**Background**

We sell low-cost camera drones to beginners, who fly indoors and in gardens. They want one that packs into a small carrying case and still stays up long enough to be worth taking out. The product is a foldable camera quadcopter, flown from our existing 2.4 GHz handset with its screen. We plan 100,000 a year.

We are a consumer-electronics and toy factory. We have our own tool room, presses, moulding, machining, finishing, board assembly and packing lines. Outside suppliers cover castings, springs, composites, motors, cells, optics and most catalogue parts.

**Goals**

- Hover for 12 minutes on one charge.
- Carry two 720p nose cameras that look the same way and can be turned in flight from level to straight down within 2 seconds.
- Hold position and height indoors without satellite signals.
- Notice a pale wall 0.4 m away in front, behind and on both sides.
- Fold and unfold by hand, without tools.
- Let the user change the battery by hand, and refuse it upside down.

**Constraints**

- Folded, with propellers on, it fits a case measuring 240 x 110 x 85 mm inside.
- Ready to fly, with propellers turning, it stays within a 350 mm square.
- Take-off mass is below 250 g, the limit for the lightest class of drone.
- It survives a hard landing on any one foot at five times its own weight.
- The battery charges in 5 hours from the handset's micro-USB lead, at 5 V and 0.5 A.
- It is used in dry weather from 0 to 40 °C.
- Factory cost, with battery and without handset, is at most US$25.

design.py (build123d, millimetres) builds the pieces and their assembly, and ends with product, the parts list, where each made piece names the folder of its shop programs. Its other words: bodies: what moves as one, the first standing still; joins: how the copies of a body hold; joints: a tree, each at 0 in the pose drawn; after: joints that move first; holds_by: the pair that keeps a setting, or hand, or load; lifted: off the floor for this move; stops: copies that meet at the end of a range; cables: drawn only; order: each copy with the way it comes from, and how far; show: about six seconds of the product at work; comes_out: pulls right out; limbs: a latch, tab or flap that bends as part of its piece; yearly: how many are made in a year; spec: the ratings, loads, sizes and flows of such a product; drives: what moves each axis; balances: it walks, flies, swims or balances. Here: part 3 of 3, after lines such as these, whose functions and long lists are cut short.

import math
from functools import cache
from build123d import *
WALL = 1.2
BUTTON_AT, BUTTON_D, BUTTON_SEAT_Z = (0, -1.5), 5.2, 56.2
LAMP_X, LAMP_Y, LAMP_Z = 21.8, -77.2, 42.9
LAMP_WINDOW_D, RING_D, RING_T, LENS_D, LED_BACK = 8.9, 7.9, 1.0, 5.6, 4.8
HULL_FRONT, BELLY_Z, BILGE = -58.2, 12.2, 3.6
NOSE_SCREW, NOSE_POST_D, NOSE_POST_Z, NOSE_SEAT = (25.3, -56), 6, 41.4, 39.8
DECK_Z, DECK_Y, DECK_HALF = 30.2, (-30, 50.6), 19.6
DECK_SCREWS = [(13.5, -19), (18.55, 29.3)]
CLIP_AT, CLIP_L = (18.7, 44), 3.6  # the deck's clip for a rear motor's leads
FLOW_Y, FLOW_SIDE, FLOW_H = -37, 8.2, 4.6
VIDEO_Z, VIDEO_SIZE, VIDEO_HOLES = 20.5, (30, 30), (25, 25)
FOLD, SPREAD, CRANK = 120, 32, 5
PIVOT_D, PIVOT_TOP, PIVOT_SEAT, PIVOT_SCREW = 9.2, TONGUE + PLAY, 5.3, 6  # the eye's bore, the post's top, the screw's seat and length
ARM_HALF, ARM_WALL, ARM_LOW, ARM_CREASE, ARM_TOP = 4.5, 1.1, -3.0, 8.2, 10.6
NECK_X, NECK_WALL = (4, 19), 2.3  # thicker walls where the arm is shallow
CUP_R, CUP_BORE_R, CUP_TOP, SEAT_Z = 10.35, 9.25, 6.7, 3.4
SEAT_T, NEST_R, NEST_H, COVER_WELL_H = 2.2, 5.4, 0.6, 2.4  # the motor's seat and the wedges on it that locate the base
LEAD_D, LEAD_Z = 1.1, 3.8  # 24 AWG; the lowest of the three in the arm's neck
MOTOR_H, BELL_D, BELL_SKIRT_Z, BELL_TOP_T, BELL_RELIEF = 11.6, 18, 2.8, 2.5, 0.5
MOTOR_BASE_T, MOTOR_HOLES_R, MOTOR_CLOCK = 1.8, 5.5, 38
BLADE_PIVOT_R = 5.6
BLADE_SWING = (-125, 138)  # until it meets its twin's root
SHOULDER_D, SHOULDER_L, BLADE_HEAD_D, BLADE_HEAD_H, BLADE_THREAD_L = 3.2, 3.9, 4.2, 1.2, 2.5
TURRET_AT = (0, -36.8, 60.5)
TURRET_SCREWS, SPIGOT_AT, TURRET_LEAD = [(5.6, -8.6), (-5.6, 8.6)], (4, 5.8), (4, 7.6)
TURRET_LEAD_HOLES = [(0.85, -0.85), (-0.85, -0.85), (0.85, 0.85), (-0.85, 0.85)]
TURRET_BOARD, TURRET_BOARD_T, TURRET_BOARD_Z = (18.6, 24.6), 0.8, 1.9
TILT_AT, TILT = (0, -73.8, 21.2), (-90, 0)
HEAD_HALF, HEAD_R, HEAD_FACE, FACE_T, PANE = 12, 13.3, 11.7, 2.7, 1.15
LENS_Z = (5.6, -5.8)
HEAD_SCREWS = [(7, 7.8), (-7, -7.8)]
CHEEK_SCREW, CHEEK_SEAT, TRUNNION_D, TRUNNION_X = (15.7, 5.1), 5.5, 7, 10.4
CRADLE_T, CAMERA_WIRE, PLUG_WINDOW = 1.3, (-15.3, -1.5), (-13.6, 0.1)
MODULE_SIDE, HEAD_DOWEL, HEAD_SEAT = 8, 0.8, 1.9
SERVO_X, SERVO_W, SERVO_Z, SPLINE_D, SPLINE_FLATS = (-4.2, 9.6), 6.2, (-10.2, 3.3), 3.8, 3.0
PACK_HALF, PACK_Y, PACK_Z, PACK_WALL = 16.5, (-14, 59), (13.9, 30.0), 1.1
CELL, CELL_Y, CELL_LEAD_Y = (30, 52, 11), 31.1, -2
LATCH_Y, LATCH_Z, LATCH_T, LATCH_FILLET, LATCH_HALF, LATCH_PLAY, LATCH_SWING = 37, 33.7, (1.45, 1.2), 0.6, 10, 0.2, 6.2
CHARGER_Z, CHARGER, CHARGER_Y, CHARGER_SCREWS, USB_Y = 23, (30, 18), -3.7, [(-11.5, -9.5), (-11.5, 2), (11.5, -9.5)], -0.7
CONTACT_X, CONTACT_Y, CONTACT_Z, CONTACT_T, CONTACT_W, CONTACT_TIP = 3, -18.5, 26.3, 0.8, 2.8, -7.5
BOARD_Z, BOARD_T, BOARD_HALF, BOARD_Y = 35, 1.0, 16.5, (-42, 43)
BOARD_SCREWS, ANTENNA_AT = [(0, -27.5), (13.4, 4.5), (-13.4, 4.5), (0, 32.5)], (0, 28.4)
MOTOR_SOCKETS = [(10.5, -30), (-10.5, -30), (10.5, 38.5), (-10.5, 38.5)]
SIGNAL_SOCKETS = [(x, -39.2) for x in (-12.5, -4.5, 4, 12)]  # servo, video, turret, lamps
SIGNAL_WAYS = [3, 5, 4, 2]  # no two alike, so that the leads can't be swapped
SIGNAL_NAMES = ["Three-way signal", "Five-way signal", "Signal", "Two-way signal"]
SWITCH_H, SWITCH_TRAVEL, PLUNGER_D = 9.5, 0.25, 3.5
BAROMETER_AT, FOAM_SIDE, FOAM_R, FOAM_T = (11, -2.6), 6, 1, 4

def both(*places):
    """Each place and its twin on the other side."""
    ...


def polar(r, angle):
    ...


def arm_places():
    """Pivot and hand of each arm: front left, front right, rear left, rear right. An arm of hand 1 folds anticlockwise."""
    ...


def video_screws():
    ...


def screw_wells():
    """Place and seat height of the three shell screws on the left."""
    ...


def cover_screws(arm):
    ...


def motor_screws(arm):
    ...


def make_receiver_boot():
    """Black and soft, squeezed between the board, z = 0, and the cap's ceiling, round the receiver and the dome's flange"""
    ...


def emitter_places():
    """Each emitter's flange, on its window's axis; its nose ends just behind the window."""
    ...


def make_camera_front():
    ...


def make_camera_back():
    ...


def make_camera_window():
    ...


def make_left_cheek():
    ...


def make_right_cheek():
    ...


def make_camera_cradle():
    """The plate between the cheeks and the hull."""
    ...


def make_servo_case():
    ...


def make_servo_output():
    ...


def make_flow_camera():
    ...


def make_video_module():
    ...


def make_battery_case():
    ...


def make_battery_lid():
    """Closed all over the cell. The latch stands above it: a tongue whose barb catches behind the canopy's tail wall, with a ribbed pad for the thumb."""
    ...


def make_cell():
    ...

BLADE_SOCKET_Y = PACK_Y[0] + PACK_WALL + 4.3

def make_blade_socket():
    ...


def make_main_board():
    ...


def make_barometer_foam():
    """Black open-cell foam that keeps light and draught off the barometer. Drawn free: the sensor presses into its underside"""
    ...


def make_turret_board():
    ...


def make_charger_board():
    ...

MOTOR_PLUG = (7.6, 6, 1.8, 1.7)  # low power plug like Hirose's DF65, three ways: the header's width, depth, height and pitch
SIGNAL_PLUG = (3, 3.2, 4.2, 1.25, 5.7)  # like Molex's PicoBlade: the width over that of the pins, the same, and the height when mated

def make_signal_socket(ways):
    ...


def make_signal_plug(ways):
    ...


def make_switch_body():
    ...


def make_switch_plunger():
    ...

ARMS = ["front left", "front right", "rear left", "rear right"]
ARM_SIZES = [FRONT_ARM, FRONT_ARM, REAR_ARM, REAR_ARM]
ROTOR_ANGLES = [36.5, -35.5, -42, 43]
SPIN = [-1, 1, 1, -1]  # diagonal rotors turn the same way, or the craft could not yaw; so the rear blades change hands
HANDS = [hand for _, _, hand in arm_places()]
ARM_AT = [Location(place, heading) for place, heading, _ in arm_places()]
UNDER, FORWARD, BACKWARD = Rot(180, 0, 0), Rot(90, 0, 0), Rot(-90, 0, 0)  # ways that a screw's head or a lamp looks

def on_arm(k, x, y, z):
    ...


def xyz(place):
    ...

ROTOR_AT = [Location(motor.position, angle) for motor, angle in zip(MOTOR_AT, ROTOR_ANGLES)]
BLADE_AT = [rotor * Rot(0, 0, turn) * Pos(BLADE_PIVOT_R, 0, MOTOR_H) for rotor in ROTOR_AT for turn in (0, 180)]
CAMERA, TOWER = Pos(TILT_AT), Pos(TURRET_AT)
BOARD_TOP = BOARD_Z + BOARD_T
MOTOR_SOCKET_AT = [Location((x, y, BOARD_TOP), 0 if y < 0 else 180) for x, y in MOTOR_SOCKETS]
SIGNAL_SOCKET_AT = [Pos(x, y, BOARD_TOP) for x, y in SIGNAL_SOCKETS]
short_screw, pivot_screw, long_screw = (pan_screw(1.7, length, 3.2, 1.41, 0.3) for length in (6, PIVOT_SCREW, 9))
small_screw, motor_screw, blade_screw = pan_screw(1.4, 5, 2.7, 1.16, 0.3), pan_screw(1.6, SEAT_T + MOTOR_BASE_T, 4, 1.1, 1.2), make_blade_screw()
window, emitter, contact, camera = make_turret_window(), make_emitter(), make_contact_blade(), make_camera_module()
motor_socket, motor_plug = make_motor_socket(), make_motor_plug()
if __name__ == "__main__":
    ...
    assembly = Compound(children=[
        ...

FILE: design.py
        TOWER * Pos(0, 0, TURRET_BOARD_Z) * make_turret_board(),  # Turret board-1
        *[TOWER * place * emitter for place in emitter_places()],  # Emitter
        TOWER * Pos(0, 0, TURRET_BOARD_Z + TURRET_BOARD_T) * make_receiver_boot(),  # Receiver boot-1
        CAMERA * make_camera_cradle(),  # Camera cradle-1
        CAMERA * make_left_cheek(),  # Left cheek-1
        CAMERA * make_right_cheek(),  # Right cheek-1
        CAMERA * make_camera_front(),  # Camera front-1
        CAMERA * make_camera_back(),  # Camera back-1
        CAMERA * make_camera_window(),  # Camera window-1
        *[CAMERA * Pos(0, FACE_T - HEAD_FACE, z) * FORWARD * camera for z in LENS_Z],  # Camera module
        CAMERA * make_servo_case(),  # Servo case-1
        CAMERA * make_servo_output(),  # Servo output-1
        Pos(0, FLOW_Y, BELLY_Z + WALL) * make_flow_camera(),  # Flow camera-1
        Pos(0, FLOW_Y, VIDEO_Z) * make_video_module(),  # Video module-1
        Pos(0, 0, BOARD_Z) * make_main_board(),  # Main board-1
        Pos(*BAROMETER_AT, BOARD_TOP) * make_barometer_foam(),  # Barometer foam-1
        *[Location((x - CONTACT_T / 2, CONTACT_Y, CONTACT_Z), (90, 90, 0)) * contact for x in (CONTACT_X, -CONTACT_X)],  # Contact blade
        Pos(*BUTTON_AT, BOARD_TOP) * make_switch_body(),  # Switch body-1
        Pos(*BUTTON_AT, BOARD_TOP) * make_switch_plunger(),  # Switch plunger-1
        *[place * motor_socket for place in MOTOR_SOCKET_AT],  # Motor socket
        *[place * motor_plug for place in MOTOR_SOCKET_AT],  # Motor plug
        SIGNAL_SOCKET_AT[0] * make_signal_socket(SIGNAL_WAYS[0]),  # Three-way signal socket-1
        SIGNAL_SOCKET_AT[0] * make_signal_plug(SIGNAL_WAYS[0]),  # Three-way signal plug-1
        SIGNAL_SOCKET_AT[1] * make_signal_socket(SIGNAL_WAYS[1]),  # Five-way signal socket-1
        SIGNAL_SOCKET_AT[1] * make_signal_plug(SIGNAL_WAYS[1]),  # Five-way signal plug-1
        SIGNAL_SOCKET_AT[2] * make_signal_socket(SIGNAL_WAYS[2]),  # Signal socket-1
        SIGNAL_SOCKET_AT[2] * make_signal_plug(SIGNAL_WAYS[2]),  # Signal plug-1
        SIGNAL_SOCKET_AT[3] * make_signal_socket(SIGNAL_WAYS[3]),  # Two-way signal socket-1
        SIGNAL_SOCKET_AT[3] * make_signal_plug(SIGNAL_WAYS[3]),  # Two-way signal plug-1
        Pos() * make_battery_case(),  # Battery case-1
        Pos() * make_battery_lid(),  # Battery lid-1
        Pos(0, CELL_Y, PACK_Z[0] + PACK_WALL) * make_cell(),  # Cell-1
        Pos(0, 0, CHARGER_Z) * make_charger_board(),  # Charger board-1
        Pos(0, BLADE_SOCKET_Y, CHARGER_Z + BOARD_T) * make_blade_socket(),  # Blade socket-1
        *[Pos(*at, seat) * UNDER * pivot_screw for place, seat in screw_wells()[:2] for at in both(place)],  # Pivot screw
        *[Pos(*at, NOSE_SEAT) * UNDER * short_screw for at in both(NOSE_SCREW)],  # Nose screw
        *[TOWER * Pos(*at, -WALL) * UNDER * long_screw for at in TURRET_SCREWS],  # Turret screw
        *[Pos(*at, DECK_Z + WALL) * small_screw for at in both(*DECK_SCREWS)],  # Deck screw
        *[CAMERA * Pos(x, CHEEK_SEAT, z) * FORWARD * short_screw for x, z in both(CHEEK_SCREW)],  # Cheek screw
        *[CAMERA * Pos(x, HEAD_SEAT, z) * BACKWARD * small_screw for x, z in HEAD_SCREWS],  # Camera screw
        *[on_arm(k, *at, ARM_LOW + COVER_WELL_H - 1) * UNDER * small_screw for k in range(4) for at in cover_screws(ARM_SIZES[k])],  # Cover screw
        *[on_arm(k, *at, SEAT_Z - SEAT_T) * UNDER * motor_screw for k in range(4) for at in motor_screws(ARM_SIZES[k])],  # Motor screw
        *[Pos(*at, BOARD_TOP) * small_screw for at in BOARD_SCREWS],  # Board screw
        *[Pos(*at, VIDEO_Z + 1) * small_screw for at in video_screws()],  # Video screw
        *[Pos(*at, CHARGER_Z + BOARD_T) * small_screw for at in CHARGER_SCREWS],  # Charger screw
    ])


def copies(name, first, last=None):
    return [f"{name}-{k}" for k in range(first, (last or first) + 1)]


def share(name, k, each):
    """The copies of a piece that go with arm k."""
    return copies(name, k * each + 1, (k + 1) * each)


def made(material, finish, *names, **more):
    return {name: {"folder": name.lower().replace(" ", "_"), "material": material, "finish": finish, **more} for name in names}


def bought(name, unit, material, finish, grams, **more):
    return {name: {"bought": unit, "material": material, "finish": finish, "grams": grams, **more}}


def tapped(d, pitch, places, z0, z1):
    return [{"male": False, "d": d, "pitch": pitch, "from": [x, y, z0], "to": [x, y, z1]} for x, y in places]


GREY, ORANGE, BLACK = "#bdbdbf plastic", "#f58a3c plastic", "#1c1c1e plastic"
MOTOR = "brushless outrunner motor 1504, 4000 KV, 3.7 V, 3.7 A, shaft 1.5"
SERVO = "micro servo 1.7 g, 3.7 V, plastic gears, 0.015 N m"
SWITCH = "tactile switch 6 x 6 x 9.5, surface mount, 1.6 N"
ARM_COPIES = [f"{name.capitalize()} arm-1" for name in ARMS]
COVER_COPIES = ["Front left cover-1", "Front right cover-1", *copies("Rear cover", 1, 2)]
BLADE_COPIES = [*copies("Blade A", 1, 2), *copies("Blade B", 1, 4), *copies("Blade A", 3, 4)]
SOCKET_COPIES, PLUG_COPIES = ([f"{name} {half}-1" for name in SIGNAL_NAMES] for half in ("socket", "plug"))
BLADES = [f"{name} blade {k}" for name in ARMS for k in (1, 2)]
STATORS = [[*share("Motor base", k, 1), *share("Motor stack", k, 1), *share("Motor windings", k, 1), *share("Motor bearing", k, 2)] for k in range(4)]
ROTORS = [[*share("Motor bell", k, 1), *share("Motor magnets", k, 1), *share("Motor shaft", k, 1)] for k in range(4)]
# Rotor angles that lay the blades along their arm
STOWED = [round((heading - angle + 90) % 180 - 90, 1) for (_, heading, _), angle in zip(arm_places(), ROTOR_ANGLES)]
TOP, BELOW, FRONT, REAR = [0, 0, 1], [0, 0, -1], [0, -1, 0], [0, 1, 0]


def cable(d, colour, *points):
    return {"d": d, "finish": f"{colour} plastic", "through": [list(point) for point in points]}


def plugged(k, way, aside=0):
    """Where a lead enters signal plug k, at a way counted from 0."""
    x, y = SIGNAL_SOCKETS[k]
    return "frame", [x + (way - (SIGNAL_WAYS[k] - 1) / 2) * SIGNAL_PLUG[3], y + aside, BOARD_TOP + SIGNAL_PLUG[4]], BELOW


def motor_leads(k):
    """Along the arm's channel, out beside the eye above both stops, and in a slack loop to the plug. A rear loop lies outside the bay's rail,
    under the deck's clip"""
    arm, length, side = f"{ARMS[k]} arm", ARM_SIZES[k]["length"], (1, -1)[k % 2]
    inward = [-v for v in ARM_AT[k].x_axis.direction]
    (socket_x, socket_y), (clip_x, clip_y), (_, depth, height, pitch) = MOTOR_SOCKETS[k], CLIP_AT, MOTOR_PLUG
    for n, colour in enumerate(("red", "yellow", "black")):
        gap, way = LEAD_D * n, abs(socket_x) + pitch * (n - 1)
        beside, level = -CRANK - 0.2 - gap, LEAD_Z + gap
        in_arm = [(length - 6.5, beside, SEAT_Z + 1.4), (length - 10, beside, SEAT_Z + 1.1), (length - 15.5, -CRANK - 2.5, level),
                  (NECK_X[1] + 6, -CRANK - 2.5, level), (NECK_X[1], -CRANK - 1.4, level), (NECK_X[0], -CRANK - 1.5, level), (-1, -CRANK - 2.3, level)]
        if k < 2:
            loop = [((14.5, -44, 43.5 + gap), (-1, -0.5, 0.3)), ((10, -49.5, 45 + gap), (-0.5, -1, 0.3)), ((2.5, -48, 47 + gap), (0, 1, 0.2)),
                    ((way - 1.5, -39.5, 47.5), (0.5, 1, -0.4)), ((way, -36.4, 41), BELOW), ((way, socket_y - depth / 2 + 0.8, BOARD_TOP + height - 0.75), REAR)]
        else:
            loop = [((19.4, 41, 19.3 + gap), (0, -1, -0.1)), ((19.3, 32.6 + gap, 24.3), TOP), ((18.9, 38.5, 29.2 - gap), (0, 1, 0.1)),
                    ((clip_x, clip_y + gap - LEAD_D, DECK_Z + WALL / 2), TOP), ((way + 3, 46.5 + gap / 2, 36), (-1, 0.1, 0.5)),
                    ((way, socket_y + depth / 2 - 0.8, BOARD_TOP + height - 0.75), FRONT)]
        yield cable(LEAD_D, colour, *((arm, xyz(on_arm(k, *p)), inward) for p in in_arm),
                    *(("frame", [side * x, y, z], [side * dx, dy, dz]) for (x, y, z), (dx, dy, dz) in loop))


def lamp_leads():
    """The two lamps, of one bin, lie in parallel: each crimp of their plug takes a lead of both"""
    for side in (1, -1):
        for n, colour in enumerate(("red", "black")):
            _, (x, _, _), _ = end = plugged(3, n, side * 0.3)
            yield cable(0.5, colour, ("frame", [side * LAMP_X + 2.5 * n - 1.25, LAMP_Y + LED_BACK + 5, LAMP_Z], REAR),
                        ("frame", [side * 15, -60 + n, 46 + n], [-side, 0.7, 0.2]),
                        ("frame", [x, -43, 45.8 + side * 0.3], REAR), end)


def camera_leads():
    """The servo's three cores and the two cameras' leads leave the head on the tilt axis, through the right trunnion"""
    (_, y, z), x, left = TILT_AT, CAMERA_WIRE[0], [-1, 0, 0]
    through = lambda dx, dz: [("frame", [-11, y + dx, z + dz], left), ("frame", [x - dx, y + 5, z - 0.7 + dz], REAR),
                              ("frame", [x - dx, HULL_FRONT, z - 0.7 + dz], REAR), ("frame", [x - dx, -54.3 - dz, z + 4], TOP)]
    for n, colour in enumerate(("brown", "red", "orange")):
        dx = 0.6 * n - 0.6
        yield cable(0.5, colour, ("camera", [SERVO_X[0], y + dx, z + 0.6], left), ("camera", [-7, y + dx, z + 0.6], left), *through(dx, 0.6),
                    ("frame", [-13 - dx, -46, 41], [0.1, 0.2, 1]), plugged(0, n))
    for dx, lens_z in zip((-0.4, 0.4), LENS_Z):
        yield cable(0.6, "black", ("camera", [-3.6, y + FACE_T - HEAD_FACE + 4.2, z + lens_z / 2], [-0.8, 1, 0]),
                    ("camera", [-8.8, y + dx, z - 0.4], left), *through(dx, -0.4),
                    ("frame", [-9, -51 - dx, 29], [1, 0.5, 0]), ("frame", [5 * dx - 2, FLOW_Y - 11.5, VIDEO_Z + 3], BELOW))


def body_leads():
    """Turret, with a loop to plug it in under the lifted canopy, video module, flow camera, the two wire antennas and the cell"""
    lead_x, lead_y = TURRET_LEAD[0], TURRET_AT[1] + TURRET_LEAD[1]
    for n, ((x, y), colour) in enumerate(zip(TURRET_LEAD_HOLES, ("black", "red", "white", "yellow"))):
        yield cable(0.5, colour, ("frame", [lead_x + x, lead_y + y, TURRET_AT[2] + TURRET_BOARD_Z], BELOW),
                    ("frame", [lead_x + x, lead_y + y, 57.5], BELOW), ("frame", [0.8 * n + 1, -22, 53.5], REAR), ("frame", [0.8 * n, -11, 50], BELOW),
                    ("frame", [0.8 * n - 0.5, -30, 46], FRONT), plugged(2, n))
    for n, colour in enumerate(("black", "red", "black", "white", "yellow")):
        yield cable(0.5, colour, ("frame", [4 + n, FLOW_Y - 11, VIDEO_Z + 1], TOP), ("frame", [n - 5.5, -46.5, 40], [-0.2, 0, 1]), plugged(1, n))
    yield cable(0.4, "brown", ("frame", [FLOW_SIDE / 2, FLOW_Y, BELLY_Z + WALL + 3.6], [1, 0, 0]), ("frame", [17.5, FLOW_Y, VIDEO_Z + 1], TOP),
                ("frame", [14, FLOW_Y, VIDEO_Z + 2.4], [-1, 0, -0.3]))
    yield cable(0.8, "grey", ("frame", [-12, FLOW_Y + 6, VIDEO_Z + 1], TOP), ("frame", [-11, FLOW_Y + 2, 26], FRONT),
                ("frame", [-11, FLOW_Y - 6, 25], [0.3, -1, -0.2]), ("frame", [-2, FLOW_Y - 7, 23], [1, 0, 0]))
    yield cable(0.6, "white", ("frame", [*ANTENNA_AT, BOARD_TOP], TOP), ("frame", [0, 22, 50], FRONT), ("frame", [0, 8, 51], FRONT))
    for x, colour in ((CONTACT_X, "red"), (-CONTACT_X, "black")):
        yield cable(1.6, colour, ("battery", [x, CELL_Y - CELL[1] / 2, 17.2], FRONT), ("battery", [x, CELL_LEAD_Y, CHARGER_Z], TOP))


def step(names, way=None, travel=12):
    return {"put": names, **({"from": way, "travel": travel} if way else {})}


def arm_steps(k):
    return {"group": ARMS[k], "steps": [step([ARM_COPIES[k]]), step(STATORS[k] + ROTORS[k], TOP, 15), step(share("Motor screw", k, 3), BELOW),
                                        step([COVER_COPIES[k]], BELOW, 45), step(share("Cover screw", k, 3), BELOW)]}


product = {
    "name": "Folding camera quadcopter",
    "yearly": 100000,
    "pieces": {
        **made("ABS", GREY, "Hull", "Canopy", "Deck", "Power button", "Turret base", "Turret cap", "Battery case", "Battery lid"),
        **made("ABS", GREY, "Front left arm", "Front right arm", "Rear left arm", "Rear right arm"),
        **made("ABS", GREY, "Front left cover", "Front right cover", "Rear cover"),
        **made("ABS", ORANGE, "Nose panel", "Left panel", "Right panel", "Lamp ring"),
        **made("ABS", "chrome", "Grille", "Left lamp pod", "Right lamp pod", "Turret mirror"),
        **made("ABS", BLACK, "Camera cradle", "Left cheek", "Right cheek", "Camera front", "Camera back"),
        **made("PC", "#4a4a4e plastic", "Lamp lens"),  # smoked, and lets the lamp through
        **made("acrylic", "clear", "Camera window"),
        **made("PC", "#3a3436 plastic", "Turret window"),  # these two are dark to the eye and clear to infrared
        **made("PC", BLACK, "Turret post"),
        **made("TPE", "black rubber", "Receiver boot"),
        **made("foam", "black foam", "Barometer foam"),
        **made("acetal (POM)", "white plastic", "Detent disc", flexible=True),
        **made("PA6-GF30", "#55555a plastic", "Blade A", "Blade B"),
        **made("cold-heading steel C10C", "blackened steel", "Blade screw",
               threads=[{"male": True, "d": 2, "pitch": 0.4, "from": [0, 0, 0], "to": [0, 0, -BLADE_THREAD_L]}]),
        **made("brass C260", "brass", "Contact blade"),
        **made("FR4", "blue", "Main board"),
        **made("FR4", "green", "Turret board", "Charger board"),
        **bought("Motor base", MOTOR, "aluminium", "aluminium", 0.5,
                 threads=tapped(1.6, 0.35, [polar(MOTOR_HOLES_R, 120 * k) for k in range(3)], 0, MOTOR_BASE_T)),
        **bought("Motor stack", MOTOR, "silicon steel", "dark green paint", 2.35),
        **bought("Motor windings", MOTOR, "copper", "copper", 1.8),
        **bought("Motor bearing", MOTOR, "bearing steel", "steel", 0.12),
        **bought("Motor bell", MOTOR, "steel and aluminium", "aluminium", 2.95,
                 threads=tapped(2, 0.4, both((BLADE_PIVOT_R, 0)), MOTOR_H - BELL_RELIEF, MOTOR_H - BELL_TOP_T)),
        **bought("Motor magnets", MOTOR, "NdFeB", "nickel", 1.15),
        **bought("Motor shaft", MOTOR, "stainless steel", "steel", 0.17),
        **bought("Servo case", SERVO, "plastic", BLACK, 1.6),
        **bought("Servo output", SERVO, "acetal", "white plastic", 0.1),
        **bought("Switch body", SWITCH, "PA6", BLACK, 0.25),
        **bought("Switch plunger", SWITCH, "acetal", "grey plastic", 0.09),
        **bought("Camera module", "camera module 720p with its coaxial lead, 3.3 V 0.2 W", "plastic and glass", "#8a8a8e plastic", 0.5),
        **bought("Flow camera", "optical flow camera module 480p, 3.3 V 0.1 W", "plastic and glass", BLACK, 0.5),
        **bought("Video module", "Wi-Fi video transmitter module 2.4 GHz, 3.7 V 0.9 W", "FR4", "green", 3.2),
        **bought("Cell", "lithium polymer pouch cell 113050, 3.7 V, 1800 mAh, 15 C, with protection board and thermistor",
                 "foil pouch, lithium polymer", "silver foil", 35),
        **bought("Blade socket", "battery blade socket, 2 poles, 6 mm pitch, for 2.8 x 0.8 blades, 20 A", "PA6 and phosphor bronze", BLACK, 0.7),
        **bought("Motor socket", "1.7 mm pitch low power header, surface mount, 3 ways, 4 A", "PA6", BLACK, 0.1),
        **bought("Motor plug", "1.7 mm pitch low power plug, 3 ways, 4 A with 24 AWG, keyed", "PA6", "white plastic", 0.08),
        **{piece: entry for name, ways in zip(SIGNAL_NAMES, SIGNAL_WAYS) for piece, entry in {
            **bought(f"{name} socket", f"1.25 mm pitch header, {ways} ways", "PA6", "#e8dfc8 plastic", 0.025 * ways),
            **bought(f"{name} plug", f"1.25 mm pitch plug, {ways} ways, keyed", "PA6", "#e8dfc8 plastic", 0.015 * ways)}.items()},
        "Lamp LED": {"bought": "LED 3", "finish": "clear"},
        **bought("Emitter", "infrared LED 3 mm, 940 nm, 20 degree beam, 1.3 V 0.07 W, legs bent", "epoxy", "clear", 0.08),
        "Pivot screw": {"bought": f"TAPPING 1.7x{PIVOT_SCREW}"},
        "Turret screw": {"bought": "TAPPING 1.7x9"},
        "Nose screw": {"bought": "TAPPING 1.7x6"},
        "Cheek screw": {"bought": "TAPPING 1.7x6", "finish": "blackened steel"},
        **{name: {"bought": "TAPPING 1.4x5"} for name in ("Camera screw", "Cover screw", "Deck screw", "Board screw", "Video screw", "Charger screw")},
        # Locked by a dry nylon patch and tightened to 0.04 N m: no liquid thread lock comes near the arms' ABS
        **bought("Motor screw", "wafer-head screw M1.6 x 4, head 4, cross recess, with nylon patch", "steel", "zinc steel", 0.14,
                 threads=[{"male": True, "d": 1.6, "pitch": 0.35, "from": [0, 0, 0], "to": [0, 0, -SEAT_T - MOTOR_BASE_T]}]),
    },
    "bodies": {
        "frame": ["Hull-1"],
        **{f"{name} arm": [ARM_COPIES[k], COVER_COPIES[k], *STATORS[k], *share("Motor screw", k, 3), *share("Cover screw", k, 3)]
           for k, name in enumerate(ARMS)},
        **{f"{name} rotor": [*ROTORS[k], *share("Blade screw", k, 2)] for k, name in enumerate(ARMS)},
        **{name: [copy] for name, copy in zip(BLADES, BLADE_COPIES)},
        "camera": ["Camera front-1", "Camera back-1", "Camera window-1", *copies("Camera module", 1, 2), "Servo case-1", *copies("Camera screw", 1, 2)],
        "battery": ["Battery case-1", "Battery lid-1", "Cell-1", "Charger board-1", "Blade socket-1", *copies("Charger screw", 1, 3)],
        "button": ["Power button-1", "Switch plunger-1"],
    },
    "joins": [
        *[[name, "Canopy-1", "glue"] for name in ("Nose panel-1", "Left panel-1", "Right panel-1")],
        *[[name, "Hull-1", "glue"] for name in ("Grille-1", "Left lamp pod-1", "Right lamp pod-1", "Flow camera-1")],
        *[[f"{name}-{k}", pod, "glue"] for k, pod in ((1, "Left lamp pod-1"), (2, "Right lamp pod-1")) for name in ("Lamp ring", "Lamp lens", "Lamp LED")],
        *[[name, "Turret base-1", "glue"] for name in copies("Turret window", 1, 4)],
        ["Turret post-1", "Turret cap-1", "glue"], ["Turret mirror-1", "Turret post-1", "glue"],
        *[[name, "Turret board-1", "solder"] for name in copies("Emitter", 1, 4)],
        ["Power button-1", "Switch plunger-1", "press"],
        ["Camera window-1", "Camera front-1", "glue"], *[[name, "Camera front-1", "glue"] for name in copies("Camera module", 1, 2)],
        ["Servo case-1", "Camera back-1", "glue"],
        ["Servo output-1", "Left cheek-1", "press"],
        *[[name, "Main board-1", "solder"] for name in (*copies("Contact blade", 1, 2), *copies("Motor socket", 1, 4), *SOCKET_COPIES, "Switch body-1")],
        # Plugs hold by their own catch and pull out by hand
        *[[f"Motor plug-{k}", f"Motor socket-{k}", "press"] for k in range(1, 5)],
        *[[plug, socket, "press"] for plug, socket in zip(PLUG_COPIES, SOCKET_COPIES)],
        ["Barometer foam-1", "Main board-1", "glue"],  # at its rim only, so that the sensor's port breathes through the foam
        ["Blade socket-1", "Charger board-1", "solder"],
        ["Cell-1", "Battery case-1", "glue"],  # by double-sided tape
        ["Battery lid-1", "Battery case-1", "weld"],  # ultrasonic; the ridge that melts is left off
        # The blades' screws go into the metal bells with medium thread lock at 0.12 N m, and come out with a driver
        *[[screw, f"Motor bell-{k + 1}", "glue"] for k in range(4) for screw in share("Blade screw", k, 2)],
    ],
    "joints": [
        *[{"name": f"{name} fold", "type": "hinge", "on": "frame", "moves": f"{name} arm", "at": xyz(ARM_AT[k]), "axis": [0, 0, HANDS[k]],
           "range": [0, FOLD], "lifted": True,
           "after": {f"{ARMS[j]} rotor": STOWED[j] for j in range(k, 4, 2)} | ({f"{ARMS[k + 2]} fold": FOLD} if k < 2 else {}),
           "holds_by": [f"Detent disc-{k + 1}", ARM_COPIES[k]]} for k, name in enumerate(ARMS)],
        *[{"name": f"{name} rotor", "type": "hinge", "on": f"{name} arm", "moves": f"{name} rotor", "at": xyz(ROTOR_AT[k]), "axis": TOP}
          for k, name in enumerate(ARMS)],
        *[{"name": name, "type": "hinge", "on": f"{ARMS[k // 2]} rotor", "moves": name, "at": xyz(BLADE_AT[k]), "axis": [0, 0, SPIN[k // 2]],
           "range": BLADE_SWING, "holds_by": "load"} for k, name in enumerate(BLADES)],
        {"name": "camera tilt", "type": "hinge", "on": "frame", "moves": "camera", "at": TILT_AT, "axis": [-1, 0, 0], "range": TILT},
        {"name": "battery", "type": "slide", "on": "frame", "moves": "battery", "at": [0, PACK_Y[1], sum(PACK_Z) / 2], "axis": REAR, "range": [0, 70],
         "comes_out": True, "after": {"latch": LATCH_SWING}},
        # The switch's own spring and case end the stroke; the button rides on its plunger and floats under the canopy
        {"name": "button", "type": "slide", "on": "frame", "moves": "button", "at": [*BUTTON_AT, BUTTON_SEAT_Z], "axis": BELOW,
         "range": [0, SWITCH_TRAVEL], "holds_by": ["Switch plunger-1", "Switch body-1"]},
    ],
    "limbs": [{"name": "latch", "of": "Battery lid-1", "box": [[-LATCH_HALF - 0.4, LATCH_Y + LATCH_FILLET, PACK_Z[1] + 1], [LATCH_HALF + 0.4, 62, 36]],
               "at": [0, LATCH_Y + LATCH_FILLET, LATCH_Z - LATCH_T[0] / 2], "axis": [-1, 0, 0], "range": [0, LATCH_SWING]}],
    "stops": [
        *[{"joint": f"{name} fold", "at": end, "between": [ARM_COPIES[k], "Hull-1"]} for k, name in enumerate(ARMS) for end in (0, FOLD)],
        *[{"joint": name, "at": end, "between": [BLADE_COPIES[k], BLADE_COPIES[k ^ 1]]} for k, name in enumerate(BLADES) for end in BLADE_SWING],
        {"joint": "battery", "at": 0, "between": ["Battery case-1", "Hull-1"]},
        {"joint": "button", "at": SWITCH_TRAVEL, "between": ["Switch plunger-1", "Switch body-1"]},
    ],
    "drives": [  # ratings are estimates for units of these sizes
        *[{"joint": f"{name} rotor", "by": [f"Motor stack-{k + 1}", f"Motor bell-{k + 1}"], "rated": 0.0067, "peak": 0.0107, "speed": 63000,
           "brake": False} for k, name in enumerate(ARMS)],
        {"joint": "camera tilt", "by": ["Servo output-1", "Servo case-1"], "rated": 0.005, "peak": 0.015, "speed": 60, "brake": False},
    ],
    "balances": True,

    # One rail: the cell gives 3.7 V through its socket and the two contact blades.
    # It draws about 8 A in hover and 15.6 A at full throttle on a fresh cell; the cell bears 27 A, the socket 20 A.
    # Each motor: a three-phase bridge of the main board, its 4 A plug and three 24 AWG leads, which come with the plug on: it drops through the
    # opening in the motor's seat. In hover 8,200 rpm and 2.3 A; at most 10,500 rpm, 0.8 N and 3.7 A, which is 3 A rms in a lead.
    # The bridges' controllers run on the cell's own voltage and drive FETs that are specified at 3 V on the gate. A controller that loses
    # the back EMF of a held rotor opens its bridge; the cell's protection board cuts a short.
    # 3.0 V, 0.15 A from the main board's regulator: flight controller, inertial sensor, barometer and radio with its wire antenna, and the turret.
    # Servo (0.25 A), video module (0.35 A, with the three cameras on it), turret (0.06 A) and lamps (2 x 15 mA): one signal plug and lead each,
    # of 3, 5, 4 and 2 ways.
    # The power button starts the regulator, and the flight controller holds it on until the next long press; off, the craft draws under 0.1 mA.
    # The handset's stop key opens all four bridges. There are no brakes or encoders.
    # Each camera's lead is one cable that holds its supply, return and video cores
    "cables": [*(wire for k in range(4) for wire in motor_leads(k)), *lamp_leads(), *camera_leads(), *body_leads()],
    "order": [
        step(["Hull-1"]),
        step(["Grille-1"], REAR),
        *[entry for k, pod in ((1, "Left lamp pod-1"), (2, "Right lamp pod-1"))
          for entry in ({"group": f"lamp {k}", "steps": [step([pod]), step([f"Lamp lens-{k}"], FRONT), step([f"Lamp ring-{k}"], FRONT),
                                                         step([f"Lamp LED-{k}"], REAR)]}, step([f"@lamp {k}"], FRONT, 25))],
        step(["Flow camera-1"], TOP, 35), step(["Video module-1"], TOP, 30), step(copies("Video screw", 1, 4), TOP, 30),
        {"group": "head", "steps": [step(["Camera front-1"]), step(["Camera window-1"], FRONT), step(copies("Camera module", 1, 2), REAR, 15),
                                    {"group": "back", "steps": [step(["Camera back-1"]), step(["Servo case-1", "Servo output-1"], FRONT)]},
                                    step(["@back"], REAR), step(copies("Camera screw", 1, 2), REAR, 18),
                                    step(["Left cheek-1"], [1, 0, 0]), step(["Right cheek-1"], [-1, 0, 0])]},
        step(["Camera cradle-1"], FRONT, 35), step(["@head"], FRONT, 35), step(copies("Cheek screw", 1, 2), FRONT, 25),
        step(["Deck-1"], TOP, 25), step(copies("Deck screw", 1, 4), TOP),
        {"group": "controller", "steps": [step(["Main board-1"]), step(copies("Contact blade", 1, 2), BELOW),
                                          step(["Switch body-1", "Switch plunger-1"], TOP), step(copies("Motor socket", 1, 4), TOP),
                                          step(SOCKET_COPIES, TOP), step(["Barometer foam-1"], TOP), step(["Power button-1"], TOP)]},
        step(["@controller"], TOP, 25), step(copies("Board screw", 1, 4), TOP), step(copies("Detent disc", 1, 4), TOP),
        *[entry for k in range(4) for entry in (arm_steps(k), step([f"@{ARMS[k]}"], TOP, 20))],
        step(copies("Motor plug", 1, 4), TOP),
        {"group": "top", "steps": [step(["Canopy-1"]), step(["Nose panel-1"], BELOW), step(["Left panel-1", "Right panel-1"], TOP),
                                   step(["Turret base-1"], TOP),
                                   {"group": "eyes", "steps": [step(["Turret board-1"]), step(copies("Emitter", 1, 4), TOP)]}, step(["@eyes"], TOP),
                                   step(["Receiver boot-1"], TOP), step(copies("Turret window", 1, 4), TOP),
                                   {"group": "cap", "steps": [step(["Turret cap-1"]), step(["Turret post-1"], BELOW), step(["Turret mirror-1"], BELOW)]},
                                   step(["@cap"], TOP), step(copies("Turret screw", 1, 2), BELOW, 25)]},
        step(PLUG_COPIES, TOP),
        step(["@top"], TOP, 40), step(copies("Pivot screw", 1, 4), BELOW, 30), step(copies("Nose screw", 1, 2), BELOW, 30),
        # The cell's leads are soldered to the charger board on the bench, and the two go into the case together
        {"group": "pack", "steps": [step(["Battery case-1"]),
                                    {"group": "charger", "steps": [step(["Charger board-1"]), step(["Blade socket-1"], TOP)]},
                                    step(["Cell-1", "@charger"], TOP, 18),
                                    step(copies("Charger screw", 1, 3), TOP), step(["Battery lid-1"], TOP)]},
        step(["@pack"], REAR, 75),
        step(BLADE_COPIES, TOP), step(copies("Blade screw", 1, 8), TOP),
    ],
    "show": [
        {"move": {"button": SWITCH_TRAVEL}, "seconds": 0.2},
        {"move": {"button": 0}, "light": True, "seconds": 0.2},
        {"move": {**{f"{name} rotor": 1080 * SPIN[k] for k, name in enumerate(ARMS)}, "camera tilt": TILT[0]}, "seconds": 1.5, "steady": True},
        {"move": {**{f"{name} rotor": 2160 * SPIN[k] + STOWED[k] for k, name in enumerate(ARMS)}, "camera tilt": 0}, "seconds": 1.5, "steady": True},
        {"move": {f"{name} fold": FOLD for name in ARMS[2:]}, "seconds": 0.8},
        {"move": {f"{name} fold": FOLD for name in ARMS[:2]}, "seconds": 0.8},
        {"move": {f"{name} fold": 0 for name in ARMS[:2]}, "seconds": 0.7},
        {"move": {f"{name} fold": 0 for name in ARMS[2:]}, "seconds": 0.7},
    ],
    "spec": {"grams": 200, "volts": 3.7, "watts": 29, "run_hours": 0.2},
}
